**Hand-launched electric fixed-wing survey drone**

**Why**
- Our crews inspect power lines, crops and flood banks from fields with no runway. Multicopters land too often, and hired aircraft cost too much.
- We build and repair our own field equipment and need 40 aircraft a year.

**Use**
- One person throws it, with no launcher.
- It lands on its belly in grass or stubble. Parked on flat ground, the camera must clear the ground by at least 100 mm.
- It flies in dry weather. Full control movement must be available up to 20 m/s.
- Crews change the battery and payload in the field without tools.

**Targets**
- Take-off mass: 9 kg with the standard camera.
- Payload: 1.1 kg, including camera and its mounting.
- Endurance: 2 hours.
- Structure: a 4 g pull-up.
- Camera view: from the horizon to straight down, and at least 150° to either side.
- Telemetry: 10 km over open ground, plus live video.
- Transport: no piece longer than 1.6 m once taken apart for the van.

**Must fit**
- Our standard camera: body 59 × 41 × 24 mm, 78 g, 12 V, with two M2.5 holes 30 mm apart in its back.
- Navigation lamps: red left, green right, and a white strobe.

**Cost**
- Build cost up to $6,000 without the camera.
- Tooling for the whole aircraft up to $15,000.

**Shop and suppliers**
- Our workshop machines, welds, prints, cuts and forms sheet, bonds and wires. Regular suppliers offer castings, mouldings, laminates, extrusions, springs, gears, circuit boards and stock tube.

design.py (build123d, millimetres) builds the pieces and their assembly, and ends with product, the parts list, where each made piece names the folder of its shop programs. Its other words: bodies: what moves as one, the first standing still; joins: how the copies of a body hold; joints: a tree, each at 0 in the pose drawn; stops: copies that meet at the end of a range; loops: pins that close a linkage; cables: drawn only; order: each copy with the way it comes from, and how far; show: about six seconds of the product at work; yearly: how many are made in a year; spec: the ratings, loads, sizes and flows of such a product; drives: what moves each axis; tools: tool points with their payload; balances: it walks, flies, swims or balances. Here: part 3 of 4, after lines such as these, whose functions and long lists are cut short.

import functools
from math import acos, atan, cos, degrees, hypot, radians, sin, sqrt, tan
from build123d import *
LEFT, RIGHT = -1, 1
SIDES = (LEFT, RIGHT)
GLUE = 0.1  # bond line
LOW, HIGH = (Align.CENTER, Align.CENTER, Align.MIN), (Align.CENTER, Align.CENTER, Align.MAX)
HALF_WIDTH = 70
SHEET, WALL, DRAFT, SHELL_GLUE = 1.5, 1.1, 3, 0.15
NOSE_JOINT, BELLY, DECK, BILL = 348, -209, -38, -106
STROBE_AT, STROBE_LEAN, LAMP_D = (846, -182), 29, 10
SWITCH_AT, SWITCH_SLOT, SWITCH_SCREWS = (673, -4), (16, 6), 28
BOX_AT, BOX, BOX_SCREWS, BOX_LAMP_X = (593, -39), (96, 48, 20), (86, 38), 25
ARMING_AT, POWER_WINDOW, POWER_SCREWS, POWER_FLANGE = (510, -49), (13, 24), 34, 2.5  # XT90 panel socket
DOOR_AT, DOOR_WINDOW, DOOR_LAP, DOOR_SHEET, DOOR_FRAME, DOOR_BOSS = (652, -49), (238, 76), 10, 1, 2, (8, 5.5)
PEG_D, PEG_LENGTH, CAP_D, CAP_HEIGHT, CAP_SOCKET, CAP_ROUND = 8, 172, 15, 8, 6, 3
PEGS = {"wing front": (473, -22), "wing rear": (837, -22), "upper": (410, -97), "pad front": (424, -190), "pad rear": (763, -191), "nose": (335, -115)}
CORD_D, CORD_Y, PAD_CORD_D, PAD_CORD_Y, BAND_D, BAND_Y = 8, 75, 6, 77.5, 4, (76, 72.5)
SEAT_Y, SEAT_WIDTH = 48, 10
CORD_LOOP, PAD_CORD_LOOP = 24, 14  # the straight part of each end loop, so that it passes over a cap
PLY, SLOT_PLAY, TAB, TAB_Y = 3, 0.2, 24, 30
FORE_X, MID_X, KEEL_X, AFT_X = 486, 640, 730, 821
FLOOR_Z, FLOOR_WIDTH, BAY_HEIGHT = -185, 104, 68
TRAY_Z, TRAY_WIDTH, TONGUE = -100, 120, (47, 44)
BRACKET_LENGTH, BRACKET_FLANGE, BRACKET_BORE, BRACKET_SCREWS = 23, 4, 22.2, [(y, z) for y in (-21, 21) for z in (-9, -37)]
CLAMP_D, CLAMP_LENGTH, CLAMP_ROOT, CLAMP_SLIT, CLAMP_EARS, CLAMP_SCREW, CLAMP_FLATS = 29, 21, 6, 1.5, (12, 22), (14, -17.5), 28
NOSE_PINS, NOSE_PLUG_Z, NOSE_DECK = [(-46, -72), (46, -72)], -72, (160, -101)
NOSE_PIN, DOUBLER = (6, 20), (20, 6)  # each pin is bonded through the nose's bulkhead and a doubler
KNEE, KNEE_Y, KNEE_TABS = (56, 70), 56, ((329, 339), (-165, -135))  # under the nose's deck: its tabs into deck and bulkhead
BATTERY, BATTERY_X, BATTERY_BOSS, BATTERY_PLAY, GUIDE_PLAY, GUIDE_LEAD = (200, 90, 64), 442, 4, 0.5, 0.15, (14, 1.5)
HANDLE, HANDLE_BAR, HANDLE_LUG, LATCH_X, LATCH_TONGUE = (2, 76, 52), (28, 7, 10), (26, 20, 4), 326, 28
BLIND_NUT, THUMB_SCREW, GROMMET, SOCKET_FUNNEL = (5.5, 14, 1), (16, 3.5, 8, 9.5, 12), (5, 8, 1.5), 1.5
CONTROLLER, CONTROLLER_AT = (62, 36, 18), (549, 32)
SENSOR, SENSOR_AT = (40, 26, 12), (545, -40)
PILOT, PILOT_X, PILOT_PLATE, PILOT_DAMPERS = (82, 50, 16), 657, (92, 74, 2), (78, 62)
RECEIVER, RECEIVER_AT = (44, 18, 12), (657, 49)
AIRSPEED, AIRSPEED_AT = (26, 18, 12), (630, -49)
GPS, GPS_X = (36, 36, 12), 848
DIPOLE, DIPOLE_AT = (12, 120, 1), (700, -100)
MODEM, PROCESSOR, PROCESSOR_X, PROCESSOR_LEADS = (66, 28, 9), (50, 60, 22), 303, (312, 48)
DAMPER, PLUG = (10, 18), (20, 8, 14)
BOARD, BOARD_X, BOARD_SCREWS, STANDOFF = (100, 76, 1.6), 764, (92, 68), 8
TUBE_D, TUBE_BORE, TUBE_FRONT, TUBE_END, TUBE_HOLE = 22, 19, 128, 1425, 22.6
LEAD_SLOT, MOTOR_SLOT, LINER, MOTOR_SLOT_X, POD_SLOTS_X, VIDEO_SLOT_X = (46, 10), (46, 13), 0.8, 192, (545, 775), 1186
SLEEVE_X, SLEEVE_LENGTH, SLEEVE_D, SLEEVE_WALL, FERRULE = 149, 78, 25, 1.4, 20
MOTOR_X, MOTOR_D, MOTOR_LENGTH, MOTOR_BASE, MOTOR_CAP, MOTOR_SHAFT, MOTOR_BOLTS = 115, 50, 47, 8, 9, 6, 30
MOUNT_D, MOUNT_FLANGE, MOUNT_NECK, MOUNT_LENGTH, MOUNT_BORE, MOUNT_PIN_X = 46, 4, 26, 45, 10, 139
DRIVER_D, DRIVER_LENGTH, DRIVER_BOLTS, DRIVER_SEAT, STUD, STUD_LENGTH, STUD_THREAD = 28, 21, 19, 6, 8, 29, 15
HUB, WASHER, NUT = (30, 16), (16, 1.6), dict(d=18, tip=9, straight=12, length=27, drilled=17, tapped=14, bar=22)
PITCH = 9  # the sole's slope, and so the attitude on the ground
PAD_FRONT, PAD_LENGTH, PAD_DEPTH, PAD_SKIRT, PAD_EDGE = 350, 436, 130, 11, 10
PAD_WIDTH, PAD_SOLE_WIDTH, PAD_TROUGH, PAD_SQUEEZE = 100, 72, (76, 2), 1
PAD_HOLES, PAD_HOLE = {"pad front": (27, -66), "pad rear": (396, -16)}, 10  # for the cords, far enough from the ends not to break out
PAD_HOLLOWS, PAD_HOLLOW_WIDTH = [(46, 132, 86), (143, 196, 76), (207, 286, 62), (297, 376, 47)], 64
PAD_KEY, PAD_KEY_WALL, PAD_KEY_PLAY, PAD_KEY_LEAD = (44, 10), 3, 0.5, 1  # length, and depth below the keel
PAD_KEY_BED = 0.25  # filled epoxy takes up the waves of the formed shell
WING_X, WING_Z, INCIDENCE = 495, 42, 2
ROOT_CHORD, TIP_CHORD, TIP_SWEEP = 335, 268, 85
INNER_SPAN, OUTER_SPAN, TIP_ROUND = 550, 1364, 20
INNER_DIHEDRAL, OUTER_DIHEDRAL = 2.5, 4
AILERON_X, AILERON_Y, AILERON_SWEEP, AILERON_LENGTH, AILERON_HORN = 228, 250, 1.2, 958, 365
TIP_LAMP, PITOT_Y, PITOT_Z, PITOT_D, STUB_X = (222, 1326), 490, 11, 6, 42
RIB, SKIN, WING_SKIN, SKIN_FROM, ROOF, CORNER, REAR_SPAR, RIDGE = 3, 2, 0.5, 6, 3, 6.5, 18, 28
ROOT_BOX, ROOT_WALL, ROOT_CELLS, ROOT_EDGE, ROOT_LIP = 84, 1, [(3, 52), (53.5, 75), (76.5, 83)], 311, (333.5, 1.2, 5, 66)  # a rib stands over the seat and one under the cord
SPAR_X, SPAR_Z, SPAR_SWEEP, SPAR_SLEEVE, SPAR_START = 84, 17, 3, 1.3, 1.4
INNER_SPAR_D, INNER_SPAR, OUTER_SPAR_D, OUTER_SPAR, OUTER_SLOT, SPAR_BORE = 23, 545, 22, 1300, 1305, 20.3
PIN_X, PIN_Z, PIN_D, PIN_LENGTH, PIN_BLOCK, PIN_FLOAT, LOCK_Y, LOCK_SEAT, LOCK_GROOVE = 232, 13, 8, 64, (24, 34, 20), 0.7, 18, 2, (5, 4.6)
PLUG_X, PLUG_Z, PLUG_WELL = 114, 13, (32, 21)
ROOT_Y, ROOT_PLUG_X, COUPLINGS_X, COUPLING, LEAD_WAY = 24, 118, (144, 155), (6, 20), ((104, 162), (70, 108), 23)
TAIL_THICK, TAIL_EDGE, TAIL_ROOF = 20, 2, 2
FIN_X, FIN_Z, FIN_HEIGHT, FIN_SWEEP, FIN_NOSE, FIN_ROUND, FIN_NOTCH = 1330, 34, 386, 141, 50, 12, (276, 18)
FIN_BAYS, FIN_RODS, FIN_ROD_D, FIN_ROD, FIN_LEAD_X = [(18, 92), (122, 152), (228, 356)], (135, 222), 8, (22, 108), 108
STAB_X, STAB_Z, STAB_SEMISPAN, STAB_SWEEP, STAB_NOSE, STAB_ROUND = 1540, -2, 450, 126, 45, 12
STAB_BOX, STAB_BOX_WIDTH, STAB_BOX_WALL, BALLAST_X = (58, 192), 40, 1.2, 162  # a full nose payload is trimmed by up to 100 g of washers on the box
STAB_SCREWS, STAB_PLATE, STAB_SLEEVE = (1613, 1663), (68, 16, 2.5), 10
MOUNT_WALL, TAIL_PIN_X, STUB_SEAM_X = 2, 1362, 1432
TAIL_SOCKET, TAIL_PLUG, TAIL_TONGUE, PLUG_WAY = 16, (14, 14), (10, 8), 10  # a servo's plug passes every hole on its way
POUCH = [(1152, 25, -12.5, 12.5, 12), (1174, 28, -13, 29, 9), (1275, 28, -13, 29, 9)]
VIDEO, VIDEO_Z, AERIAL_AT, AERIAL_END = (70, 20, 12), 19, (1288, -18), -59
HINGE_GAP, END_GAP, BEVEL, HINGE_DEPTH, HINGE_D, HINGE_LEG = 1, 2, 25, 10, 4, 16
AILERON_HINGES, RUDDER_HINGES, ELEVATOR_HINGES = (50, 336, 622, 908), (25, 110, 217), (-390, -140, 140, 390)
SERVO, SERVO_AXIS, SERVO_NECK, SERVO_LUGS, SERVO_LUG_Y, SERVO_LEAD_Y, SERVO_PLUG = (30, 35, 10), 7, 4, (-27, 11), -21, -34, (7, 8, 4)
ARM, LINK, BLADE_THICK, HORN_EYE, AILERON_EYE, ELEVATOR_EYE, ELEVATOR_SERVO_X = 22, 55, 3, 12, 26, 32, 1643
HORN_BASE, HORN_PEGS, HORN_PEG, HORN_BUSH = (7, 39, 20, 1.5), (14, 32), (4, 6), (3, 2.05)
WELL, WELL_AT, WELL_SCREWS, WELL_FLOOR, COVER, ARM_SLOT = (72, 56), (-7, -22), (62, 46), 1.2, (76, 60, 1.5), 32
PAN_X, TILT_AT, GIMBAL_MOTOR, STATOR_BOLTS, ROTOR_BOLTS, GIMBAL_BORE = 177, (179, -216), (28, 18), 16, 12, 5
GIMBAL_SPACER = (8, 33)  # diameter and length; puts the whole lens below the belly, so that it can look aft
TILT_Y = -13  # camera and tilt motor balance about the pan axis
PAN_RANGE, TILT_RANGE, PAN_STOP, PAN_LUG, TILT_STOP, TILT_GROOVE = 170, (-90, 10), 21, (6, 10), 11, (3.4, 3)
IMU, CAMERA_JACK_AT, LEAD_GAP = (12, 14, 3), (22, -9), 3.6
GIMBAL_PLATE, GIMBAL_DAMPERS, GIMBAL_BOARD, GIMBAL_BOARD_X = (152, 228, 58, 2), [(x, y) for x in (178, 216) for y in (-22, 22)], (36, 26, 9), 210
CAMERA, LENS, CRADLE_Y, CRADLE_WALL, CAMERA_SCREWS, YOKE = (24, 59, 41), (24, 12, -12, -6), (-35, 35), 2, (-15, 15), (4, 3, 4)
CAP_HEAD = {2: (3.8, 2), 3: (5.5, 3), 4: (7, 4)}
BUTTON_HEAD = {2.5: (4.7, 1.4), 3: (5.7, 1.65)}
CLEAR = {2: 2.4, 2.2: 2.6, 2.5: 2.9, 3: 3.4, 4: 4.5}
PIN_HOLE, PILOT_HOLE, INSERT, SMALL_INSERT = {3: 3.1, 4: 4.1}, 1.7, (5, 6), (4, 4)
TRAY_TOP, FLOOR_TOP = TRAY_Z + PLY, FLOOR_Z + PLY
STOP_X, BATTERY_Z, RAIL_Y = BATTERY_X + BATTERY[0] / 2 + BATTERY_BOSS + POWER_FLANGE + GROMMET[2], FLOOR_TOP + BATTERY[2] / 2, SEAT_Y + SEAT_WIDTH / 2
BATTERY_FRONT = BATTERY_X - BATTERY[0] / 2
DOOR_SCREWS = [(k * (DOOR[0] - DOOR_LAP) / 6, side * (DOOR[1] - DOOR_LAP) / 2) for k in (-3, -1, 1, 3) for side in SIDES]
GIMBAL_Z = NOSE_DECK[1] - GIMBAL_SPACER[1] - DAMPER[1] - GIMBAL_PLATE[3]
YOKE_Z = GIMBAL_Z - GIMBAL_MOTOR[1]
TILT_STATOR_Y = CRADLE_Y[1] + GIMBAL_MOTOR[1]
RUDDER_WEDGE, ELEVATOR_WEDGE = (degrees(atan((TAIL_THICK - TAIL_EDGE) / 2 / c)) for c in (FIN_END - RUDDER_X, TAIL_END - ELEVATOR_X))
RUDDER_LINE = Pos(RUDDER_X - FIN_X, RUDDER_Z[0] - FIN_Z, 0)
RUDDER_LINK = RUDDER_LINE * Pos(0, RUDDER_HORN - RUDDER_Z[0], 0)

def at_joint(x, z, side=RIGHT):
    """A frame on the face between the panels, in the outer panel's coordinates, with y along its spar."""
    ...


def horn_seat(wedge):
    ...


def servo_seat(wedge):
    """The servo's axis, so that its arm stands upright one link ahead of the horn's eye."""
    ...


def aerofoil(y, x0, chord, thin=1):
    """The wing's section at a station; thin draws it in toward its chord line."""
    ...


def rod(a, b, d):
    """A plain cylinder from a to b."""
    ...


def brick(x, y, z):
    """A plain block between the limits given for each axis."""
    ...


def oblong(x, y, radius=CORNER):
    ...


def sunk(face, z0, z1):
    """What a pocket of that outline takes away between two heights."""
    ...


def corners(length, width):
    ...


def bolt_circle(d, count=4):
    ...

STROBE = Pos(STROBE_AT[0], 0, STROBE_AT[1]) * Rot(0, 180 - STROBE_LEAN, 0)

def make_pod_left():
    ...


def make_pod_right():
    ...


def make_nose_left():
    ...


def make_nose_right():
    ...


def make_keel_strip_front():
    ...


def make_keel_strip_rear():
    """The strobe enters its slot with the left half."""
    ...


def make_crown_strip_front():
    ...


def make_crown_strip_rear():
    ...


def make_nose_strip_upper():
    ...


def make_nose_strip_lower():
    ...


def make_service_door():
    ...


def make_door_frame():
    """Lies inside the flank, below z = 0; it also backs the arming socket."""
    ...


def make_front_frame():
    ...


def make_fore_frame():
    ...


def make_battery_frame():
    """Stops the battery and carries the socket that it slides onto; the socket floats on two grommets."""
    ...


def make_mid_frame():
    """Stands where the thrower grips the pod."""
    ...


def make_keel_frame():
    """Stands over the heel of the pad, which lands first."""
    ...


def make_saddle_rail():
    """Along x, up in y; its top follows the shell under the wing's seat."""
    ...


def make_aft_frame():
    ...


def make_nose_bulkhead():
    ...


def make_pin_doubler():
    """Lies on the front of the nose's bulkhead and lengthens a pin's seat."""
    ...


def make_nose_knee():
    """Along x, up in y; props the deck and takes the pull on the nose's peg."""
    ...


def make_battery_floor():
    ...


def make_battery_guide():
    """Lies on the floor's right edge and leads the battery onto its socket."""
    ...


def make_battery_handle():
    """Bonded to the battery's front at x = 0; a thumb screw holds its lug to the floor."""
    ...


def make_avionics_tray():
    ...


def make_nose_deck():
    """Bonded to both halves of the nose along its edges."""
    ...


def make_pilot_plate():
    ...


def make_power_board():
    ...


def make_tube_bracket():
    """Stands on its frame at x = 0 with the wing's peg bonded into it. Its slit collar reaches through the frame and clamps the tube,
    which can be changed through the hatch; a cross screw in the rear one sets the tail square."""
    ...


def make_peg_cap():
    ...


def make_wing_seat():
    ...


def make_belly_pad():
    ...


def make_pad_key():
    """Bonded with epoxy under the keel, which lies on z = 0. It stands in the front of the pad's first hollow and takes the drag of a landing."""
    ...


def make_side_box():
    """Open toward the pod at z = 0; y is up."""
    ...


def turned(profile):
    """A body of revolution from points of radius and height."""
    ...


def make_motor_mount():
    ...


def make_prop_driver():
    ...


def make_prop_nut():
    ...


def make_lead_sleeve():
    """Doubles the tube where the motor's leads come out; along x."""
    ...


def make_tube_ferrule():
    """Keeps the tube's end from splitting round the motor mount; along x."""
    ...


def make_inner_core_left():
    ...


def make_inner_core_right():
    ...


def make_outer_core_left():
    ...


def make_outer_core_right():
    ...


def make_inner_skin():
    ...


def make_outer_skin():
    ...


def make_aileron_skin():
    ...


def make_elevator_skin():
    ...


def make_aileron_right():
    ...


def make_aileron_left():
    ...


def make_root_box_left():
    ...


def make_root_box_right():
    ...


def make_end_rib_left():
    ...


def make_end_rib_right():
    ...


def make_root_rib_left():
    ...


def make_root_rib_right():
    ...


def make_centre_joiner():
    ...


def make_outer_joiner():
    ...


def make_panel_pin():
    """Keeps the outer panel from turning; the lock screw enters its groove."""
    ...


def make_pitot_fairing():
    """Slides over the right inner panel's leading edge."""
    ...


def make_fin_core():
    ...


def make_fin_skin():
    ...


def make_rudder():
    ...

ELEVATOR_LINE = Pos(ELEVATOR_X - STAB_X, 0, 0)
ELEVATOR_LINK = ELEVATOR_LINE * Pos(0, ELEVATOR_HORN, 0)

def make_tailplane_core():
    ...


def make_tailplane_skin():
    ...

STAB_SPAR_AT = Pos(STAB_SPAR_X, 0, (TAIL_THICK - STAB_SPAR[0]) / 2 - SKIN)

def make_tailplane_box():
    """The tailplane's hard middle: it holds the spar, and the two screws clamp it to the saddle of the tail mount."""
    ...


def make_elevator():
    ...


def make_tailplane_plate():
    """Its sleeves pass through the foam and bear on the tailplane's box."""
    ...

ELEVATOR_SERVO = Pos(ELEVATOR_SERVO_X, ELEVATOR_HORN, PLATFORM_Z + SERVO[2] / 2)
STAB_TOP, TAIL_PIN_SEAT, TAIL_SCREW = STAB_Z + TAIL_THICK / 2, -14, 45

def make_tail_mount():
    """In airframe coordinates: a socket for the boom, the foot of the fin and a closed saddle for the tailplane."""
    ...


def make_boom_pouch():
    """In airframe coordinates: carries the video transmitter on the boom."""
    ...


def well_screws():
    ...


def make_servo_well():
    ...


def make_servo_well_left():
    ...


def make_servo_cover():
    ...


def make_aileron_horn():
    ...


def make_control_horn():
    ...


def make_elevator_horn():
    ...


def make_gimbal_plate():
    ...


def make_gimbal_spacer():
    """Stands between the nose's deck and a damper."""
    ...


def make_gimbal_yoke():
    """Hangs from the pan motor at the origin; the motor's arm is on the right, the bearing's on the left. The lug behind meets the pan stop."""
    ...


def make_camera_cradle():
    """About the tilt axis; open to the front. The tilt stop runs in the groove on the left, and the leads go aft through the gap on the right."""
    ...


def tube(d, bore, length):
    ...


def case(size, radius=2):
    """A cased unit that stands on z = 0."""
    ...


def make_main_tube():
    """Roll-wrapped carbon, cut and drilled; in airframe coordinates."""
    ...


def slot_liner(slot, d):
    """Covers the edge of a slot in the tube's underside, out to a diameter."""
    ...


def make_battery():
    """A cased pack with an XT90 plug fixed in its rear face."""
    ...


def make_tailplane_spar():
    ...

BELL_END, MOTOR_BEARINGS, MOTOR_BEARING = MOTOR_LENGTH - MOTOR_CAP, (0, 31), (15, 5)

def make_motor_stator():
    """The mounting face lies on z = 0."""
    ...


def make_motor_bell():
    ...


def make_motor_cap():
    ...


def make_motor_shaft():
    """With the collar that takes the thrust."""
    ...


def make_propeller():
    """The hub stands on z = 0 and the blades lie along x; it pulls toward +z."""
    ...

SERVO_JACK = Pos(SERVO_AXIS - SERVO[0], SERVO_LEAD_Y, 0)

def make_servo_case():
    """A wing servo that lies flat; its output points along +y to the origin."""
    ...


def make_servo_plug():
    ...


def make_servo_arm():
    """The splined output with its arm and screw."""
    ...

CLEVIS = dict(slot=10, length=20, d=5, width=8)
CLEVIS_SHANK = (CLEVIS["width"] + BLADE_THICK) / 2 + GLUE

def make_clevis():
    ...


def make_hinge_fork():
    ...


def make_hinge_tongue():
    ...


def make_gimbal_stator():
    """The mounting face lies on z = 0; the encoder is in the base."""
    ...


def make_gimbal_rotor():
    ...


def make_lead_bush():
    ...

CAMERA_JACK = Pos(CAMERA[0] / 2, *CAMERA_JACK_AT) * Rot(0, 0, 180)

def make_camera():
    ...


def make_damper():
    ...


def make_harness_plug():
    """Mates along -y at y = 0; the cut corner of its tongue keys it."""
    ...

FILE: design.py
@functools.cache
def make_harness_socket():
    with BuildPart() as socket:
        add(brick((-PLUG[0] / 2, PLUG[0] / 2), (-PLUG[2], 0), (-PLUG[1] / 2, PLUG[1] / 2)))
        with BuildSketch(Plane.XZ):
            Polygon((-8.2, -2.2), (8.2, -2.2), (8.2, 0.1), (6.1, 2.2), (-8.2, 2.2), align=None)
        extrude(amount=5.5, mode=Mode.SUBTRACT)
    return socket.part


def round_tongue(length, tight):
    """Below z = 0; the flat keys it."""
    r = TAIL_TONGUE[0] / 2 + tight
    with BuildPart() as tongue:
        Cylinder(r, length, align=HIGH)
        split(bisect_by=Plane.YZ.offset(1 - r))
    return tongue.part


def make_tail_socket():
    """Bonded into the boom's end, which lies on z = 0."""
    with BuildPart() as socket:
        Cylinder((TUBE_BORE - GLUE) / 2, TAIL_SOCKET, align=HIGH)
        add(round_tongue(TAIL_TONGUE[1] + 0.5, 0), mode=Mode.SUBTRACT)
    return socket.part


def make_tail_plug():
    with BuildPart() as plug:
        Cylinder(TAIL_PLUG[0] / 2, TAIL_PLUG[1], align=LOW)
        add(round_tongue(TAIL_TONGUE[1], 0.02))
    return plug.part


@functools.cache
def make_socket_grommet():
    (groove, lips, lip), top = GROMMET, PLY + 2 * GROMMET[2]
    return turned([(1.5, 0), (lips / 2, 0), (lips / 2, lip), (groove / 2, lip), (groove / 2, lip + PLY), (lips / 2, lip + PLY), (lips / 2, top), (1.5, top)])


@functools.cache
def make_power_socket():
    """Its flange lies on the panel at z = 0; the mouth is a funnel."""
    with BuildPart() as socket:
        with BuildSketch():
            RectangleRounded(POWER_SCREWS + 9, POWER_WINDOW[0] + 5, 4)
            with Locations(*[(side * POWER_SCREWS / 2, 0) for side in SIDES]):
                Circle(CLEAR[3] / 2, mode=Mode.SUBTRACT)
        extrude(amount=POWER_FLANGE)
        extrude(oblong((-11.5, 11.5), (-6, 6), 2.5), -17)
        add(sunk(oblong((-10, 10), (-4.5, 4.5), 2), -8, 2.5), mode=Mode.SUBTRACT)
        chamfer(socket.faces().sort_by(Axis.Z)[-1].inner_wires().sort_by(SortBy.LENGTH)[-1].edges(), SOCKET_FUNNEL)
    return socket.part


def make_arming_plug():
    with BuildPart() as plug:
        add([sunk(oblong((-10, 10), (-4.52, 4.52), 2), -7.5, 2.5), sunk(oblong((-11.5, 11.5), (-6, 6), 2.5), 2.5, 16)])
        add(rod((0, -7, 10), (0, 7, 10), 5), mode=Mode.SUBTRACT)
    return plug.part


def make_avionics_switch():
    """Lies inside the flank, below z = 0."""
    with BuildPart() as switch:
        Box(22, 11, 8, align=HIGH)
        Box(SWITCH_SCREWS + 7, 11, 3, align=HIGH)
        with Locations(*[(side * SWITCH_SCREWS / 2, 0) for side in SIDES]):
            Cylinder(1.25, 3, align=HIGH, mode=Mode.SUBTRACT)
        with Locations((-4, 0)):
            Box(5, 4, 4, align=LOW)
    return switch.part


def dome(d, z0, z1):
    """A lamp or stub with a round top."""
    with BuildPart() as piece:
        add(rod((0, 0, z0), (0, 0, z1), d))
        fillet(piece.edges().group_by(Axis.Z)[-1], 0.48 * d)
    return piece.part


def make_strobe():
    """The halves of the pod close on the neck between its two flanges."""
    with BuildPart() as strobe:
        add([dome(LAMP_D, -10, 9), rod((0, 0, 0), (0, 0, 1), LAMP_D + 3), rod((0, 0, -4.7), (0, 0, -3.7), LAMP_D + 3)])
    return strobe.part


def make_box_lamp():
    with BuildPart() as lamp:
        add([dome(5, 1, 8.6), tube(5.8, 0, 1), brick((-1.5, 1.5), (-0.25, 0.25), (-4, 0))])
    return lamp.part


def make_pitot_tube():
    with BuildPart() as pitot:
        add(dome(PITOT_D, 0, 74))
        Cylinder(0.8, 74, align=LOW, mode=Mode.SUBTRACT)
    return pitot.part


def make_video_transmitter():
    """Its socket for the aerial points aft from the origin."""
    with BuildPart() as unit:
        add([brick((-VIDEO[0], 0), (-VIDEO[1] / 2, VIDEO[1] / 2), (-VIDEO[2] / 2, VIDEO[2] / 2)), rod((0, 0, 0), (7, 0, 0), 6.35)])  # SMA, 1/4-36
    return unit.part


def make_aerial_elbow():
    x, y = AERIAL_AT[0] - POUCH[-1][0], AERIAL_AT[1]
    with BuildPart() as elbow:
        add([Rot(0, 90, 0) * dome(13, 0.5, 26), Pos(x, 0, 0) * Rot(90, 0, 0) * dome(11, 0, 6 - y), rod((x, y, -7), (x, y, 0), 8)])
        add(rod((0, 0, 0), (7.5, 0, 0), 6.35), mode=Mode.SUBTRACT)
    return elbow.part


def make_video_aerial():
    length = VIDEO_Z - 7 - AERIAL_END
    return turned([(0, 0), (4.5, 0), (4.5, -20), (3.2, 2 - length), (2, -length), (0, -length)])


@functools.cache
def band(peg):
    """A ring of shock cord from the nose's peg to one on the pod."""
    (x0, z0), (x1, z1) = PEGS["nose"], PEGS[peg]
    path = (Plane.XZ * SlotCenterPoint(((x0 + x1) / 2, (z0 + z1) / 2), (x1, z1), PEG_D + BAND_D - 0.4)).wire()
    with BuildPart() as loop:
        with BuildSketch(Plane(path @ 0, z_dir=path % 0)):
            Circle(BAND_D / 2)
        sweep(path=path)
    return loop.part


def cord(points, d, loop, ease):
    """Shock cord along a polygon with eased corners, from peg to peg, with a loop at each end."""
    points, eye, loops = [Vector(p) for p in points], PEG_D / 2 + 0.4 * d - 0.1, []
    for end, next_ in ((0, 1), (-1, -2)):
        pull = points[next_] - points[end]
        crown = points[end] - Vector(pull.X, 0, pull.Z).normalized() * eye
        along = (points[next_] - crown).normalized()
        loops.append((Plane(crown, x_dir=along, z_dir=along.cross(along.cross(Vector(0, 1, 0)))) * Pos(eye + loop / 2, 0) * SlotCenterToCenter(loop, 2 * eye)).wire())
        points[end] = crown + along * (2 * eye + loop + 0.1 * d)
    edges, last = [], points[0]
    for a, p, b in zip(points, points[1:], points[2:]):
        reach = min((a - p).length * 0.49, (b - p).length * 0.49, ease)
        first, second = (p + (q - p).normalized() * reach for q in (a, b))
        edges += [Edge.make_line(last, first), Edge.make_bezier(first, p, second)]
        last = second
    with BuildPart() as piece:
        for path, size in ((Wire([*edges, Edge.make_line(last, points[-1])]), d), *((path, 0.8 * d) for path in loops)):
            with BuildSketch(Plane(path @ 0, z_dir=path % 0)):
                Circle(size / 2)
            sweep(path=path)
    return piece.part


@functools.cache
def make_wing_cord():
    """Over the root box, and round the lip at its trailing edge."""
    top = max(aerofoil(CORD_Y, 0, ROOT_CHORD).edges(), key=lambda e: e.length)
    over, lift = [], (CORD_D + ROOT_LIP[2]) / 2
    for share in (0.004, 0.025, 0.05, 0.08, 0.12, 0.17, 0.23, 0.3, 0.38, 0.47, 0.57, 0.68, 0.8, 0.95):
        t = top.tangent_at(share)
        over.append(top.position_at(share) + Vector(-t.Z, 0, t.X) * CORD_D / 2)
    over.append(Vector(ROOT_LIP[0] + lift + 0.5, CORD_Y, ROOT_LIP[1] + lift - 1))
    over = [(Pos(WING_X, 0, WING_Z) * Rot(0, INCIDENCE, 0) * Rot(INNER_DIHEDRAL, 0, 0) * Pos(p)).position for p in over]
    return cord([(PEGS["wing front"][0], 0, PEGS["wing front"][1]), *((p.X, 0, p.Z) for p in over), (PEGS["wing rear"][0], 0, PEGS["wing rear"][1])], CORD_D, CORD_LOOP, 30)


def pad_cord(peg, corner, mouth):
    """From its peg past the pod's corner into the pad's hole, whose mouth lies at a half width."""
    x, z = PAD_HOLES[peg]
    half = [(PEGS[peg][0], PAD_CORD_Y, PEGS[peg][1]), corner, (PAD_FRONT + x, mouth, PAD_TOP + z + (PAD_HOLE - PAD_CORD_D) / 2 + 0.3)]
    return cord([*((x, -y, z) for x, y, z in half), *half[::-1]], PAD_CORD_D, PAD_CORD_LOOP, 8)


def make_pad_cord_front():
    return pad_cord("pad front", (405, 72, -215), 44)


def make_pad_cord_rear():
    return pad_cord("pad rear", (753, 65, -219), 50)


# ---------------------------------------------------------------- standard parts; a screw's shank points to -z

def hexagon(across, z0, z1):
    with BuildPart() as piece:
        with BuildSketch(Plane.XY.offset(z0)):
            RegularPolygon(across / 2, 6, major_radius=False)
        extrude(amount=z1 - z0)
    return piece.part


def screw(d, length, head, key):
    """Head: points of radius and height from the shank outward and up."""
    top = head[-1][1]
    with BuildPart() as piece:
        add(turned([(0, -length), (0.38 * d, -length), (d / 2, 0.12 * d - length), *head, (0, top)]))
        add(hexagon(key, top - 0.4 * d, top), mode=Mode.SUBTRACT)
    return piece.part


@functools.cache
def cap_screw(d, length):
    r, h = CAP_HEAD[d][0] / 2, CAP_HEAD[d][1]
    return screw(d, length, [(d / 2, 0), (r, 0), (r, 0.9 * h), (0.9 * r, h)], {2: 1.5, 3: 2.5, 4: 3}[d])


@functools.cache
def button_screw(d, length):
    r, h = BUTTON_HEAD[d][0] / 2, BUTTON_HEAD[d][1]
    return screw(d, length, [(d / 2, 0), (r, 0), (r, 0.15 * h), (0.9 * r, 0.4 * h), (0.45 * r, h)], {2.5: 1.5, 3: 2}[d])


@functools.cache
def tapping_screw(length):
    with BuildPart() as piece:
        add(turned([(0, -length), (0.2, -length), (1.1, 1.76 - length), (1.1, 0), (2.1, 0), (2.1, 1.06), (1.4, 1.83), (0, 1.83)]))
        with Locations((0, 0, 1.83)), PolarLocations(0, 2, angular_range=180):
            Box(2.2, 0.5, 1, align=HIGH, mode=Mode.SUBTRACT)
    return piece.part


@functools.cache
def make_lock_nut():
    with BuildPart() as nut:
        add([hexagon(5.5, 0, 2.4), turned([(0, 2.4), (2.6, 2.4), (2.2, 4), (0, 4)])])
        Cylinder(1.5, 4, align=LOW, mode=Mode.SUBTRACT)
    return nut.part


def make_blind_nut():
    """The flange lies under z = 0."""
    barrel, flange, thick = BLIND_NUT
    return turned([(2, -thick), (flange / 2, -thick), (flange / 2, 0), (barrel / 2, 0), (barrel / 2, PLY - 0.2), (2, PLY - 0.2)])


def make_thumb_screw():
    head, rim, collar, height, length = THUMB_SCREW
    with BuildPart() as piece:
        add(turned([(0, -length), (1.58, -length), (2, 0.42 - length), (2, 0), (collar / 2, 0), (collar / 2, height - rim), (head / 2, height - rim), (head / 2, height), (0, height)]))
        with Locations((0, 0, height - rim / 2)), PolarLocations(head / 2, 46):
            Box(0.6, 0.6, rim, rotation=(0, 0, 45), mode=Mode.SUBTRACT)
    return piece.part


@functools.cache
def make_jam_nut():
    with BuildPart() as nut:
        add(hexagon(5, 0, 2))
        Cylinder(1.25, 2, align=LOW, mode=Mode.SUBTRACT)
    return nut.part


@functools.cache
def make_standoff():
    across = 5.5
    with BuildPart() as standoff:
        Cylinder(0.59 * across, STANDOFF, align=LOW)
        chamfer(standoff.edges().filter_by(GeomType.CIRCLE), 0.08 * across)
        with BuildSketch():
            RegularPolygon(across / 2, 6, major_radius=False, rotation=30)
        extrude(amount=STANDOFF, mode=Mode.INTERSECT)
        Cylinder(1.5, STANDOFF, align=LOW, mode=Mode.SUBTRACT)
    return standoff.part


@functools.cache
def dowel(d, length):
    c = d / 10
    return turned([(0, 0), (d / 2 - c, 0), (d / 2, c), (d / 2, length - c), (d / 2 - c, length), (0, length)])


@functools.cache
def insert(size=INSERT):
    r, length = size[0] / 2, size[1]
    return turned([(r - 0.5, 0), (r - 0.5, -length), (r, -length), (r, 0)])


@functools.cache
def make_clevis_pin():
    """Its shoulder tightens on the tapped cheek."""
    return screw(1.6, CLEVIS["width"], [(0.8, -CLEVIS_SHANK), (1, -CLEVIS_SHANK), (1, 0), (1.9, 0), (1.9, 1.2), (1.6, 1.5)], 1.3)


def threaded_rod(length):
    return turned([(0, -length), (0.95, -length), (1.25, 0.3 - length), (1.25, 0), (0, 0)])


# ---------------------------------------------------------------- places; the aircraft stands on the sole of its pad

PAD_TOP = BELLY + PAD_TROUGH[1] + PAD_SQUEEZE
STANCE = Pos(0, 0, -(Rot(0, PITCH, 0) * Pos(PAD_FRONT, 0, PAD_TOP - PAD_DEPTH)).position.Z) * Rot(0, PITCH, 0)
FLIP, TO_FRONT, TO_REAR = Rot(180, 0, 0), Rot(0, -90, 0), Rot(0, 90, 0)
OUTWARD = {side: Rot(-90 * side, 0, 0) for side in SIDES}


def at(x, y=0, z=0):
    return STANCE * Pos(x, y, z)


def across(x):
    return STANCE * Location(Plane.YZ.offset(x))


def on_flank(x, z, side, out=0):
    return at(x, side * (HALF_WIDTH + out), z) * OUTWARD[side]


WING = at(WING_X, 0, WING_Z) * Rot(0, INCIDENCE, 0)
INNER = {side: WING * Rot(side * INNER_DIHEDRAL, 0, 0) for side in SIDES}
OUTER = {side: INNER[side] * Pos(0, side * INNER_SPAN, 0) * Rot(side * OUTER_DIHEDRAL, 0, 0) for side in SIDES}
SPAR, PIN, WING_PLUG = ({side: OUTER[side] * at_joint(x, z, side) for side in SIDES} for x, z in ((SPAR_X, SPAR_Z), (PIN_X, PIN_Z), (PLUG_X, PLUG_Z)))
SKIN_SIDE, WING_SKIN_SIDE = ({LEFT: Pos(0, 0, thick) * FLIP, RIGHT: Location()} for thick in (SKIN, WING_SKIN))
PLUG_SIDE = {LEFT: Rot(0, 0, 180), RIGHT: Location()}
FIN, STAB = at(FIN_X, 0, FIN_Z) * Rot(90, 0, 0), at(STAB_X, 0, STAB_Z)

MOTOR, DRIVER = at(MOTOR_X) * TO_FRONT, at(MOTOR_X - MOTOR_LENGTH) * TO_FRONT
BRACKETS = [at(FORE_X) * Rot(0, 0, 180), at(AFT_X + PLY)]
CLAMPS, CROSS_SCREW = [place * Pos(-CLAMP_SCREW[0], 0, CLAMP_SCREW[1]) for place in BRACKETS], BRACKETS[1] * Pos(-CLAMP_SCREW[0], 0, 0)
SIDE_BOX, SERVICE_DOOR = on_flank(*BOX_AT, LEFT, GLUE), on_flank(*DOOR_AT, RIGHT, GLUE)  # what is screwed to a flank lies on a film of sealant
ARMING, DOOR_INSIDE = on_flank(*ARMING_AT, RIGHT, GLUE) * Rot(0, 0, 90), on_flank(*DOOR_AT, RIGHT, -WALL)
BATTERY_SOCKET, SOCKET_SCREWS = at(STOP_X - GROMMET[2], 0, BATTERY_Z) * TO_FRONT, [side * POWER_SCREWS / 2 for side in SIDES]
POWER_SOCKETS = [(ARMING, GLUE + WALL + DOOR_FRAME), (BATTERY_SOCKET, PLY + 2 * GROMMET[2] + 0.5)]  # each with the depth to its nuts
PILOT_Z, BOARD_Z = TRAY_TOP + DAMPER[1], TRAY_TOP + STANDOFF
PILOT_FEET = [(PILOT_X + x, y) for x, y in corners(*PILOT_DAMPERS)]
BOARD_FEET = [(BOARD_X + x, y) for x, y in corners(*BOARD_SCREWS)]
NOSE_PLUG = at(NOSE_JOINT, 0, NOSE_PLUG_Z) * Rot(0, 0, 90)
PLUGS = [*(WING_PLUG[side] * PLUG_SIDE[side] for side in SIDES), NOSE_PLUG, *(INNER[side] * Pos(ROOT_PLUG_X, side * ROOT_Y, 0) * OUTWARD[RIGHT] for side in SIDES)]
PAN_MOTOR, TILT = at(PAN_X, 0, GIMBAL_Z) * FLIP, at(TILT_AT[0], TILT_Y, TILT_AT[1])
TILT_MOTOR, TILT_BEARING = TILT * Pos(0, TILT_STATOR_Y, 0) * OUTWARD[LEFT], TILT * Pos(0, CRADLE_Y[0], 0) * OUTWARD[LEFT]
POUCH_END = at(POUCH[-1][0], 0, VIDEO_Z)


def way(place, *direction):
    """A direction of a place, in the product's frame."""
    return [round(v, 6) for v in ((place * Pos(*direction)).position - place.position).normalized()]


def spot(place, *point):
    return [round(v, 3) for v in (place * Pos(*point) if point else place).position]


def joiner_place(origin, left, right):
    """Lays a joiner's legs along two directions."""
    x, y = Vector(right) - Vector(left), Vector(right) + Vector(left)
    return Location(Plane(origin, x_dir=x, z_dir=x.cross(y)))


class Linkage:
    """A control surface with its hinges, horn, pushrod and servo. Hand: +1 if the servo lies toward -y of its arm."""

    def __init__(self, name, line, stations, link, wedge, hand, travel, eye=HORN_EYE, servo=None):
        self.name, self.link, self.hand, self.travel, self.lever = name, link, hand, travel, (HINGE_DEPTH + eye) / ARM
        self.hinges = [line * Pos(0, y, 0) for y in stations]
        self.horn = link * horn_seat(wedge)
        self.seat = servo or link * servo_seat(wedge)
        self.case = self.seat * (Location() if hand > 0 else FLIP)
        self.arm = self.seat * Rot(0, 0, 0 if hand > 0 else 180)
        self.cover = self.seat * Pos(0, 0, HINGE_DEPTH) * (Location() if hand > 0 else Pos(0, 0, COVER[2]) * FLIP)
        self.lug_screws = [self.seat * Pos(x, hand * SERVO_LUG_Y, 1) for x in SERVO_LUGS]
        self.cover_screws = [self.seat * Pos(x, hand * y, HINGE_DEPTH + COVER[2]) for x, y in well_screws()]
        a, b = (self.seat * Pos(0, 0, ARM)).position, (self.horn * Pos(0, 0, eye)).position
        self.rod = Location(Plane(a, x_dir=b - a, z_dir=(b - a).cross(Vector(way(link, 0, 1, 0)))))
        self.length = (b - a).length
        self.clevises = [end * (FLIP if hand > 0 else Location()) for end in (self.rod, self.rod * Pos(self.length, 0, 0) * Rot(0, 180, 0))]

    def stud(self, length):
        return self.rod * Pos((self.length + length) / 2, 0, 0) * TO_REAR


def aileron_linkage(name, side):
    line = OUTER[side] * Pos(AILERON_X, side * AILERON_Y, HINGE_DEPTH) * Rot(0, 0, -side * AILERON_SWEEP)
    return Linkage(name, line, [side * y for y in AILERON_HINGES], line * Pos(0, side * AILERON_HORN, 0) * FLIP, 0, side, 20, AILERON_EYE)


LINKS = [
    aileron_linkage("left aileron", LEFT),
    aileron_linkage("right aileron", RIGHT),
    Linkage("rudder", FIN * RUDDER_LINE, RUDDER_HINGES, FIN * RUDDER_LINK, RUDDER_WEDGE, 1, 25),
    Linkage("elevator", STAB * ELEVATOR_LINE, ELEVATOR_HINGES, STAB * ELEVATOR_LINK, ELEVATOR_WEDGE, -1, 20, ELEVATOR_EYE, STANCE * ELEVATOR_SERVO),
]
SHORT_ROD, LONG_ROD = 30, 80

if __name__ == "__main__":
    peg_rod, inner_spar, outer_spar = tube(PEG_D, 5, PEG_LENGTH), tube(INNER_SPAR_D, SPAR_BORE, INNER_SPAR), tube(OUTER_SPAR_D, SPAR_BORE, OUTER_SPAR)
    assembly = Compound(children=[
        STANCE * make_pod_left(),  # Pod left-1
        STANCE * make_pod_right(),  # Pod right-1
        STANCE * make_keel_strip_front(),  # Keel strip front-1
        STANCE * make_keel_strip_rear(),  # Keel strip rear-1
        STANCE * make_crown_strip_front(),  # Crown strip front-1
        STANCE * make_crown_strip_rear(),  # Crown strip rear-1
        across(NOSE_JOINT) * make_front_frame(),  # Front frame-1
        across(FORE_X) * make_fore_frame(),  # Fore frame-1
        across(STOP_X) * make_battery_frame(),  # Battery frame-1
        across(MID_X) * make_mid_frame(),  # Mid frame-1
        across(KEEL_X) * make_keel_frame(),  # Keel frame-1
        across(AFT_X) * make_aft_frame(),  # Aft frame-1
        at(0, 0, FLOOR_Z) * make_battery_floor(),  # Battery floor-1
        *[at(0, 0, FLOOR_TOP) * turn * make_battery_guide() for turn in (Pos(0, 0, PLY) * FLIP, Location())],  # Battery guide
        at(LATCH_X, 0, FLOOR_Z) * make_blind_nut(),  # Blind nut-1
        at(0, 0, TRAY_Z) * make_avionics_tray(),  # Avionics tray-1
        *[at(0, side * RAIL_Y + PLY / 2) * OUTWARD[LEFT] * make_saddle_rail() for side in SIDES],  # Saddle rail
        *[place * make_tube_bracket() for place in BRACKETS],  # Tube bracket
        *[place * Pos(-PLY, y, z) * TO_FRONT * button_screw(3, 12) for place in BRACKETS for y, z in BRACKET_SCREWS],  # Bracket screw
        *[place * Pos(BRACKET_FLANGE, y, z) * TO_REAR * make_lock_nut() for place in BRACKETS for y, z in BRACKET_SCREWS],  # Bracket nut
        *[place * Pos(0, CLAMP_EARS[0] / 2, 0) * OUTWARD[RIGHT] * cap_screw(3, 18) for place in CLAMPS],  # Clamp screw
        CROSS_SCREW * Pos(0, CLAMP_FLATS / 2, 0) * OUTWARD[RIGHT] * button_screw(3, 35),  # Cross screw-1
        *[place * Pos(0, -grip / 2, 0) * OUTWARD[LEFT] * make_lock_nut() for place, grip in (*((place, CLAMP_EARS[0]) for place in CLAMPS), (CROSS_SCREW, CLAMP_FLATS))],  # Clamp nut
        STANCE * make_main_tube(),  # Main tube-1
        *[place * slot_liner(LEAD_SLOT, TUBE_D) for place in (at(POD_SLOTS_X[1]), at(VIDEO_SLOT_X) * FLIP)],  # Slot liner
        at(POD_SLOTS_X[0]) * slot_liner(MOTOR_SLOT, TUBE_D),  # Wide liner-1
        at(MOTOR_SLOT_X) * slot_liner(MOTOR_SLOT, SLEEVE_D),  # Sleeve liner-1
        *[at(x, -PEG_LENGTH / 2, z) * OUTWARD[RIGHT] * peg_rod for x, z in PEGS.values()],  # Peg
        *[at(x, side * (PEG_LENGTH / 2 - CAP_SOCKET), z) * OUTWARD[side] * make_peg_cap() for x, z in PEGS.values() for side in SIDES],  # Peg cap
        *[at(0, side * (SEAT_Y + SEAT_WIDTH / 2) + SEAT_WIDTH / 2) * OUTWARD[LEFT] * make_wing_seat() for side in SIDES],  # Wing seat
        at(PAD_FRONT, 0, PAD_TOP) * make_belly_pad(),  # Belly pad-1
        at(PAD_FRONT + PAD_HOLLOWS[0][0] + PAD_KEY_PLAY + PAD_KEY[0] / 2, 0, BELLY - PAD_KEY_BED) * make_pad_key(),  # Pad key-1
        STANCE * make_pad_cord_front(),  # Pad cord front-1
        STANCE * make_pad_cord_rear(),  # Pad cord rear-1
        *[at(0, side * CORD_Y) * make_wing_cord() for side in SIDES],  # Wing cord
        *[at(0, side * BAND_Y[0]) * band("upper") for side in SIDES],  # Upper band
        *[at(0, side * BAND_Y[1]) * band("pad front") for side in SIDES],  # Lower band
        at(BATTERY_X, 0, FLOOR_TOP) * make_battery(),  # Battery-1
        at(BATTERY_FRONT, 0, FLOOR_TOP) * make_battery_handle(),  # Battery handle-1
        at(LATCH_X, 0, FLOOR_TOP + HANDLE_LUG[2]) * make_thumb_screw(),  # Battery screw-1
        at(*CONTROLLER_AT, TRAY_TOP) * case(CONTROLLER),  # Motor controller-1
        at(*SENSOR_AT, TRAY_TOP) * case(SENSOR),  # Current sensor-1
        at(*RECEIVER_AT, TRAY_TOP) * case(RECEIVER),  # Receiver-1
        at(*AIRSPEED_AT, TRAY_TOP) * case(AIRSPEED),  # Airspeed sensor-1
        at(GPS_X, 0, TRAY_TOP) * case(GPS, 8),  # Satellite receiver-1
        *[at(x, y, z) * make_damper() for feet, z in ((PILOT_FEET, TRAY_TOP), (GIMBAL_DAMPERS, GIMBAL_Z + GIMBAL_PLATE[3])) for x, y in feet],  # Damper
        at(PILOT_X, 0, PILOT_Z) * make_pilot_plate(),  # Pilot plate-1
        at(PILOT_X, 0, PILOT_Z + PILOT_PLATE[2]) * case(PILOT, 5),  # Autopilot-1
        *[at(x, y, TRAY_TOP) * make_standoff() for x, y in BOARD_FEET],  # Standoff
        at(BOARD_X, 0, BOARD_Z) * make_power_board(),  # Power board-1
        *[at(x, y, TRAY_Z) * FLIP * button_screw(3, 6) for x, y in PILOT_FEET + BOARD_FEET],  # Tray screw
        *[at(x, y, PILOT_Z + PILOT_PLATE[2]) * button_screw(3, 6) for x, y in PILOT_FEET],  # Pilot screw
        *[at(x, y, BOARD_Z + BOARD[2]) * button_screw(3, 5) for x, y in BOARD_FEET],  # Board screw
        SIDE_BOX * make_side_box(),  # Side box-1
        SIDE_BOX * Pos(-6, -4, BOX[2] - 1.5) * FLIP * case(MODEM),  # Telemetry modem-1
        on_flank(*DIPOLE_AT, LEFT, -WALL) * brick(*((-size / 2, size / 2) for size in DIPOLE[:2]), (-DIPOLE[2], 0)),  # Modem aerial-1
        SIDE_BOX * Pos(BOX_LAMP_X, BOX[1] / 2 - 2.5, BOX[2] / 2) * OUTWARD[RIGHT] * make_box_lamp(),  # Box lamp-1
        *[SIDE_BOX * Pos(x, y, -WALL - GLUE) * FLIP * tapping_screw(9.5) for x, y in corners(*BOX_SCREWS)],  # Box screw
        on_flank(*SWITCH_AT, LEFT, -WALL) * make_avionics_switch(),  # Avionics switch-1
        *[on_flank(SWITCH_AT[0] + side * SWITCH_SCREWS / 2, SWITCH_AT[1], LEFT, GLUE) * button_screw(2.5, 4) for side in SIDES],  # Switch screw
        *[place * make_power_socket() for place, _ in POWER_SOCKETS],  # Power socket
        *[ARMING * Pos(x, 0, POWER_FLANGE) * button_screw(3, 10) for x in SOCKET_SCREWS],  # Flange screw
        *[BATTERY_SOCKET * Pos(x, 0, POWER_FLANGE) * button_screw(3, 16) for x in SOCKET_SCREWS],  # Socket screw
        *[BATTERY_SOCKET * Pos(x, 0, 0) * FLIP * make_socket_grommet() for x in SOCKET_SCREWS],  # Socket grommet
        *[BATTERY_SOCKET * Pos(x, 0, -POWER_SOCKETS[1][1]) * tube(7, 3.2, 0.5) for x in SOCKET_SCREWS],  # Socket washer
        *[place * Pos(x, 0, -panel) * FLIP * make_lock_nut() for place, panel in POWER_SOCKETS for x in SOCKET_SCREWS],  # Flange nut
        ARMING * make_arming_plug(),  # Arming plug-1
        DOOR_INSIDE * make_door_frame(),  # Door frame-1
        *[DOOR_INSIDE * Pos(x, y) * insert(SMALL_INSERT) for x, y in DOOR_SCREWS],  # Door insert
        SERVICE_DOOR * make_service_door(),  # Service door-1
        *[SERVICE_DOOR * Pos(x, y, DOOR_SHEET) * button_screw(3, 6) for x, y in DOOR_SCREWS],  # Door screw
        STANCE * STROBE * make_strobe(),  # Strobe-1
        at(SLEEVE_X) * make_lead_sleeve(),  # Lead sleeve-1
        at(TUBE_FRONT) * make_tube_ferrule(),  # Tube ferrule-1
        at(MOTOR_X) * TO_REAR * make_motor_mount(),  # Motor mount-1
        *[at(MOUNT_PIN_X, side * SLEEVE_D / 2) * OUTWARD[side] * button_screw(3, 8) for side in SIDES],  # Mount screw
        *[MOTOR * Pos(x, y, -MOUNT_FLANGE) * FLIP * cap_screw(4, 10) for x, y in bolt_circle(MOTOR_BOLTS)],  # Motor screw
        MOTOR * make_motor_stator(),  # Motor stator-1
        *[MOTOR * Pos(0, 0, z) * tube(MOTOR_BEARING[0], MOTOR_SHAFT + 0.04, MOTOR_BEARING[1]) for z in MOTOR_BEARINGS],  # Motor bearing
        MOTOR * make_motor_shaft(),  # Motor shaft-1
        MOTOR * make_motor_bell(),  # Motor bell-1
        MOTOR * make_motor_cap(),  # Motor cap-1
        DRIVER * make_prop_driver(),  # Prop driver-1
        *[DRIVER * Pos(x, y, DRIVER_SEAT) * cap_screw(3, 12) for x, y in bolt_circle(DRIVER_BOLTS, 3)],  # Driver screw
        DRIVER * Pos(0, 0, DRIVER_LENGTH) * make_propeller(),  # Propeller-1
        DRIVER * Pos(0, 0, DRIVER_LENGTH + HUB[1]) * tube(WASHER[0], STUD + 0.4, WASHER[1]),  # Prop washer-1
        DRIVER * Pos(0, 0, DRIVER_LENGTH + HUB[1] + WASHER[1]) * make_prop_nut(),  # Prop nut-1
        STANCE * make_nose_left(),  # Nose left-1
        STANCE * make_nose_right(),  # Nose right-1
        STANCE * make_nose_strip_upper(),  # Nose strip upper-1
        STANCE * make_nose_strip_lower(),  # Nose strip lower-1
        across(NOSE_JOINT - PLY) * make_nose_bulkhead(),  # Nose bulkhead-1
        at(0, 0, NOSE_DECK[1]) * make_nose_deck(),  # Nose deck-1
        *[at(0, side * KNEE_Y + PLY / 2) * OUTWARD[LEFT] * make_nose_knee() for side in SIDES],  # Nose knee
        *[at(NOSE_JOINT - PLY - DOUBLER[1], y, z) * TO_REAR * dowel(*NOSE_PIN) for y, z in NOSE_PINS],  # Nose pin
        *[at(NOSE_JOINT - PLY, y, z) * TO_FRONT * make_pin_doubler() for y, z in NOSE_PINS],  # Pin doubler
        at(PROCESSOR_X, 0, NOSE_DECK[1]) * FLIP * case(PROCESSOR),  # Payload processor-1
        *[place * make_harness_plug() for place in PLUGS],  # Harness plug
        *[place * make_harness_socket() for place in PLUGS],  # Harness socket
        at(0, 0, GIMBAL_Z) * make_gimbal_plate(),  # Gimbal plate-1
        at(PAN_X, 0, GIMBAL_Z) * make_lead_bush(),  # Lead bush-1
        at(PAN_X - PAN_STOP, 0, GIMBAL_Z + GIMBAL_PLATE[3]) * button_screw(3, 16),  # Pan stop-1
        at(PAN_X - PAN_STOP, 0, GIMBAL_Z) * FLIP * make_lock_nut(),  # Pan stop nut-1
        at(GIMBAL_BOARD_X, 0, GIMBAL_Z + GIMBAL_PLATE[3]) * case(GIMBAL_BOARD),  # Gimbal controller-1
        *[at(x, y, GIMBAL_Z) * FLIP * button_screw(3, 6) for x, y in GIMBAL_DAMPERS],  # Gimbal screw
        *[at(x, y, NOSE_DECK[1] - GIMBAL_SPACER[1]) * make_gimbal_spacer() for x, y in GIMBAL_DAMPERS],  # Gimbal spacer
        *[at(x, y, NOSE_DECK[1] + PLY) * cap_screw(3, 40) for x, y in GIMBAL_DAMPERS],  # Deck screw
        PAN_MOTOR * make_gimbal_stator(),  # Pan stator-1
        PAN_MOTOR * make_gimbal_rotor(),  # Pan rotor-1
        TILT_MOTOR * make_gimbal_stator(),  # Tilt stator-1
        TILT_MOTOR * make_gimbal_rotor(),  # Tilt rotor-1
        *[PAN_MOTOR * Pos(x, y, -GIMBAL_PLATE[3]) * FLIP * cap_screw(2, 6) for x, y in bolt_circle(STATOR_BOLTS)],  # Pan stator screw
        *[PAN_MOTOR * Pos(x, y, GIMBAL_MOTOR[1] + YOKE[0]) * cap_screw(2, 8) for x, y in bolt_circle(ROTOR_BOLTS)],  # Pan rotor screw
        *[TILT_MOTOR * Pos(x, y, -YOKE[2]) * FLIP * cap_screw(2, 8) for x, y in bolt_circle(STATOR_BOLTS)],  # Tilt stator screw
        *[TILT_MOTOR * Pos(x, y, GIMBAL_MOTOR[1] + 3) * cap_screw(2, 6) for x, y in bolt_circle(ROTOR_BOLTS)],  # Tilt rotor screw
        at(PAN_X, 0, YOKE_Z) * make_gimbal_yoke(),  # Gimbal yoke-1
        TILT_BEARING * tube(7, 4.6, 3),  # Tilt bearing outer-1
        TILT_BEARING * tube(4.3, 3, 3),  # Tilt bearing inner-1
        TILT_BEARING * Pos(0, 0, -5) * dowel(3, 8),  # Tilt pin-1
        TILT_BEARING * Pos(0, 0, -0.5 - TILT_GROOVE[1]) * Pos(0, TILT_STOP, 0) * dowel(3, 8),  # Tilt stop-1
        TILT * make_camera_cradle(),  # Camera cradle-1
        TILT * make_camera(),  # Camera-1
        TILT * CAMERA_JACK * make_servo_plug(),  # Camera plug-1
        TILT * Pos(CAMERA[0] / 2 + CRADLE_WALL, 0, 0) * TO_REAR * case(IMU, 1),  # Inertial sensor-1
        *[TILT * Pos(CAMERA[0] / 2 + CRADLE_WALL, y, 0) * TO_REAR * button_screw(2.5, 6) for y in CAMERA_SCREWS],  # Camera screw
        INNER[LEFT] * make_inner_core_left(),  # Inner core left-1
        INNER[RIGHT] * make_inner_core_right(),  # Inner core right-1
        OUTER[LEFT] * make_outer_core_left(),  # Outer core left-1
        OUTER[RIGHT] * make_outer_core_right(),  # Outer core right-1
        *[INNER[side] * WING_SKIN_SIDE[side] * make_inner_skin() for side in SIDES],  # Inner skin
        *[OUTER[side] * WING_SKIN_SIDE[side] * make_outer_skin() for side in SIDES],  # Outer skin
        *[INNER[side] * Pos(SPAR_X, side * RIB, SPAR_Z) * OUTWARD[side] * inner_spar for side in SIDES],  # Inner spar
        *[SPAR[side] * Pos(0, side * SPAR_START, 0) * OUTWARD[side] * outer_spar for side in SIDES],  # Outer spar
        INNER[LEFT] * make_root_box_left(),  # Root box left-1
        INNER[RIGHT] * make_root_box_right(),  # Root box right-1
        OUTER[LEFT] * make_end_rib_left(),  # End rib left-1
        OUTER[RIGHT] * make_end_rib_right(),  # End rib right-1
        OUTER[LEFT] * make_root_rib_left(),  # Root rib left-1
        OUTER[RIGHT] * make_root_rib_right(),  # Root rib right-1
        joiner_place(spot(WING, SPAR_X, 0, SPAR_Z / cos(radians(INNER_DIHEDRAL))), way(INNER[LEFT], 0, -1, 0), way(INNER[RIGHT], 0, 1, 0)) * make_centre_joiner(),  # Centre joiner-1
        *[joiner_place(SPAR[side].position, way(INNER[side], 0, -side, 0), way(SPAR[side], 0, side, 0)) * make_outer_joiner() for side in SIDES],  # Outer joiner
        *[PIN[side] * Pos(0, -side * PIN_LENGTH / 2, 0) * OUTWARD[side] * make_panel_pin() for side in SIDES],  # Panel pin
        *[PIN[side] * Pos(0, side * LOCK_Y, LOCK_SEAT - PIN_Z) * FLIP * insert() for side in SIDES],  # Lock insert
        *[PIN[side] * Pos(0, side * LOCK_Y, -LOCK_GROOVE[0] / 2 - 8) * FLIP * screw(4, 8, [(2, 0)], 2) for side in SIDES],  # Lock screw
        INNER[RIGHT] * Pos(COUPLINGS_X[0], ROOT_Y, -COUPLING[1] / 2) * tube(COUPLING[0], 1.6, COUPLING[1]),  # Hose coupling-1
        INNER[RIGHT] * Pos(COUPLINGS_X[1], ROOT_Y, -COUPLING[1] / 2) * dowel(*COUPLING),  # Coaxial plug-1
        OUTER[LEFT] * Pos(TIP_LAMP[0], -TIP_LAMP[1], 0) * dome(LAMP_D, 22, 36),  # Red lamp-1
        OUTER[RIGHT] * Pos(*TIP_LAMP, 0) * dome(LAMP_D, 22, 36),  # Green lamp-1
        INNER[RIGHT] * Pos(0, PITOT_Y, 0) * make_pitot_fairing(),  # Pitot fairing-1
        INNER[RIGHT] * Pos(-1, PITOT_Y, PITOT_Z) * TO_FRONT * make_pitot_tube(),  # Pitot tube-1
        INNER[RIGHT] * Pos(STUB_X, PITOT_Y, 0) * dome(5, 35, 54),  # Stub aerial-1
        OUTER[LEFT] * make_aileron_left(),  # Aileron left-1
        OUTER[RIGHT] * make_aileron_right(),  # Aileron right-1
        *[link.horn * Pos(0, 0, -SKIN) * SKIN_SIDE[side] * make_aileron_skin() for side, link in zip(SIDES, LINKS)],  # Aileron skin
        STANCE * make_boom_pouch(),  # Boom pouch-1
        POUCH_END * make_video_transmitter(),  # Video transmitter-1
        POUCH_END * make_aerial_elbow(),  # Aerial elbow-1
        at(*AERIAL_AT, VIDEO_Z - 7) * make_video_aerial(),  # Video aerial-1
        STANCE * make_tail_mount(),  # Tail mount-1
        at(TUBE_END) * TO_REAR * make_tail_socket(),  # Tail socket-1
        at(TUBE_END) * TO_REAR * make_tail_plug(),  # Tail plug-1
        *[place * insert() for place in (at(TAIL_PIN_X, 0, TAIL_PIN_SEAT + TAIL_SCREW), *(at(x, 0, STAB_TOP) * FLIP for x in STAB_SCREWS), at(STAB_X + BALLAST_X, 0, STAB_TOP))],  # Tail insert
        at(TAIL_PIN_X, 0, TAIL_PIN_SEAT) * FLIP * cap_screw(4, TAIL_SCREW),  # Tail screw-1
        FIN * make_fin_core(),  # Fin core-1
        FIN * Pos(0, 0, -TAIL_THICK / 2) * make_fin_skin(),  # Fin skin-1
        *[at(FIN_X + x, 0, FIN_Z - FIN_ROD[0]) * tube(FIN_ROD_D, 5, sum(FIN_ROD)) for x in FIN_RODS],  # Fin rod
        FIN * make_rudder(),  # Rudder-1
        STAB * make_tailplane_core(),  # Tailplane core-1
        STAB * Pos(0, 0, TAIL_THICK / 2 - SKIN) * make_tailplane_skin(),  # Tailplane skin-1
        STAB * STAB_SPAR_AT * make_tailplane_spar(),  # Tailplane spar-1
        STAB * make_tailplane_box(),  # Tailplane box-1
        at(sum(STAB_SCREWS) / 2, 0, STAB_TOP - TAIL_THICK) * make_tailplane_plate(),  # Tailplane plate-1
        at(STAB_SCREWS[0], 0, STAB_TOP - TAIL_THICK - STAB_PLATE[2]) * FLIP * screw(4, 30, [(2, -2.48), (4.48, 0)], 2.5),  # Tailplane front screw-1
        at(STAB_SCREWS[1], 0, STAB_TOP - TAIL_THICK - STAB_PLATE[2]) * FLIP * cap_screw(4, 30),  # Tailplane rear screw-1
        STAB * make_elevator(),  # Elevator-1
        LINKS[3].horn * Pos(0, 0, -SKIN) * make_elevator_skin(),  # Elevator skin-1
        *[place * make_hinge_fork() for link in LINKS for place in link.hinges],  # Hinge fork
        *[place * make_hinge_tongue() for link in LINKS for place in link.hinges],  # Hinge tongue
        LINKS[0].seat * make_servo_well_left(),  # Servo well left-1
        *[link.seat * make_servo_well() for link in LINKS[1:3]],  # Servo well
        *[link.case * make_servo_case() for link in LINKS],  # Servo case
        *[link.arm * make_servo_arm() for link in LINKS],  # Servo arm
        *[link.case * SERVO_JACK * make_servo_plug() for link in LINKS],  # Servo plug
        *[place * tapping_screw(6.5) for link in LINKS for place in link.lug_screws],  # Servo screw
        *[link.cover * make_servo_cover() for link in LINKS[:3]],  # Servo cover
        *[place * tapping_screw(9.5) for link in LINKS[:3] for place in link.cover_screws],  # Cover screw
        *[link.horn * make_aileron_horn() for link in LINKS[:2]],  # Aileron horn
        LINKS[2].horn * make_control_horn(),  # Control horn-1
        LINKS[3].horn * make_elevator_horn(),  # Elevator horn-1
        *[link.clevises[1] * Pos(0, -BLADE_THICK / 2, 0) * OUTWARD[RIGHT] * tube(*HORN_BUSH, BLADE_THICK) for link in LINKS],  # Horn bush
        *[link.stud(SHORT_ROD) * threaded_rod(SHORT_ROD) for link in LINKS[:3]],  # Pushrod
        LINKS[3].stud(LONG_ROD) * threaded_rod(LONG_ROD),  # Elevator pushrod-1
        *[place * make_clevis() for link in LINKS for place in link.clevises],  # Clevis
        *[place * Pos(CLEVIS["length"], 0, 0) * TO_REAR * make_jam_nut() for link in LINKS for place in link.clevises],  # Jam nut
        *[place * Pos(0, -CLEVIS["width"] / 2, 0) * OUTWARD[LEFT] * make_clevis_pin() for link in LINKS for place in link.clevises],  # Clevis pin
    ])


# ---------------------------------------------------------------- pieces

WHITE, BLACK, CARBON, GOLD = "white plastic", "black plastic", "#1c1d20 plastic", "#c9a646 paint"


def made(material, finish, *names):
    return {name: {"folder": name.lower().replace(" ", "_"), "material": material, "finish": finish} for name in names}

def bought(name, material, finish, grams, **more):
    return {"bought": name, "material": material, "finish": finish, "grams": grams, **more}


def standard(name, *pieces, finish="stainless steel"):
    return {piece: {"bought": name, "finish": finish} for piece in pieces}


def tapped(d, pitch, a, b, male=False):
    return {"male": male, "d": d, "pitch": pitch, "from": list(a), "to": list(b)}


def carbon(what, piece):
    return bought(f"carbon fibre {what}", "carbon fibre epoxy", CARBON, round(piece.volume * 0.00155, 1))


MOTOR_NAME = "brushless outrunner motor 4120, 280 KV, 22.2 V, 1200 W, 55 A, shaft 6, two ball bearings"
SERVO_NAME = "digital wing servo 30 x 10 x 35, 6 V, 0.75 N m, metal gears 300:1, ball-raced output, 1.3 A stalled, with arm and plug-in lead"
GIMBAL_NAME = "brushless gimbal motor 2208, 12 V, 0.08 N m, hollow shaft, two ball bearings, magnetic encoder"
HINGE_NAME, AERIAL_NAME = "pinned hinge point 4 x 32, nylon with steel pin", "stub aerial 5.8 GHz on a right-angle SMA plug"
GIMBAL_STATOR = bought(GIMBAL_NAME, "aluminium", BLACK, 24, threads=[tapped(2, 0.4, (*p, 0), (*p, 5.5)) for p in bolt_circle(STATOR_BOLTS)])
GIMBAL_ROTOR = bought(GIMBAL_NAME, "aluminium", BLACK, 17, threads=[tapped(2, 0.4, (*p, GIMBAL_MOTOR[1]), (*p, GIMBAL_MOTOR[1] - 4.5)) for p in bolt_circle(ROTOR_BOLTS)])

PIECES = {
    **made("ASA", WHITE, "Pod left", "Pod right", "Nose left", "Nose right", "Service door"),
    **made("plywood", "plywood", "Front frame", "Fore frame", "Battery frame", "Mid frame", "Keel frame", "Aft frame", "Battery floor", "Battery guide", "Avionics tray", "Saddle rail",
           "Nose bulkhead", "Nose deck", "Nose knee", "Pin doubler"),
    **made("plywood", "white paint", "Inner skin", "Outer skin"),
    **made("foam", WHITE, "Inner core left", "Inner core right", "Outer core left", "Outer core right", "Aileron left", "Aileron right",
           "Aileron skin", "Fin core", "Fin skin", "Rudder", "Tailplane core", "Tailplane skin", "Elevator", "Elevator skin"),
    **made("foam", "#24272a plastic", "Belly pad", "Wing seat"),  # these two are of springy polypropylene foam
    **made("PA12", WHITE, "Root box left", "Root box right", "End rib left", "End rib right", "Root rib left", "Root rib right", "Tail mount", "Tailplane box", "Door frame",
           "Keel strip front", "Keel strip rear", "Crown strip front", "Crown strip rear", "Nose strip upper", "Nose strip lower"),
    **made("PA12", BLACK, "Tube bracket", "Battery handle", "Pad key", "Side box", "Boom pouch", "Tailplane plate", "Servo well", "Servo well left", "Aileron horn", "Control horn", "Elevator horn"),
    **made("PA12", "#2f3844 plastic", "Pitot fairing"),
    **made("PA12", "#7d8683 plastic", "Gimbal yoke", "Camera cradle"),
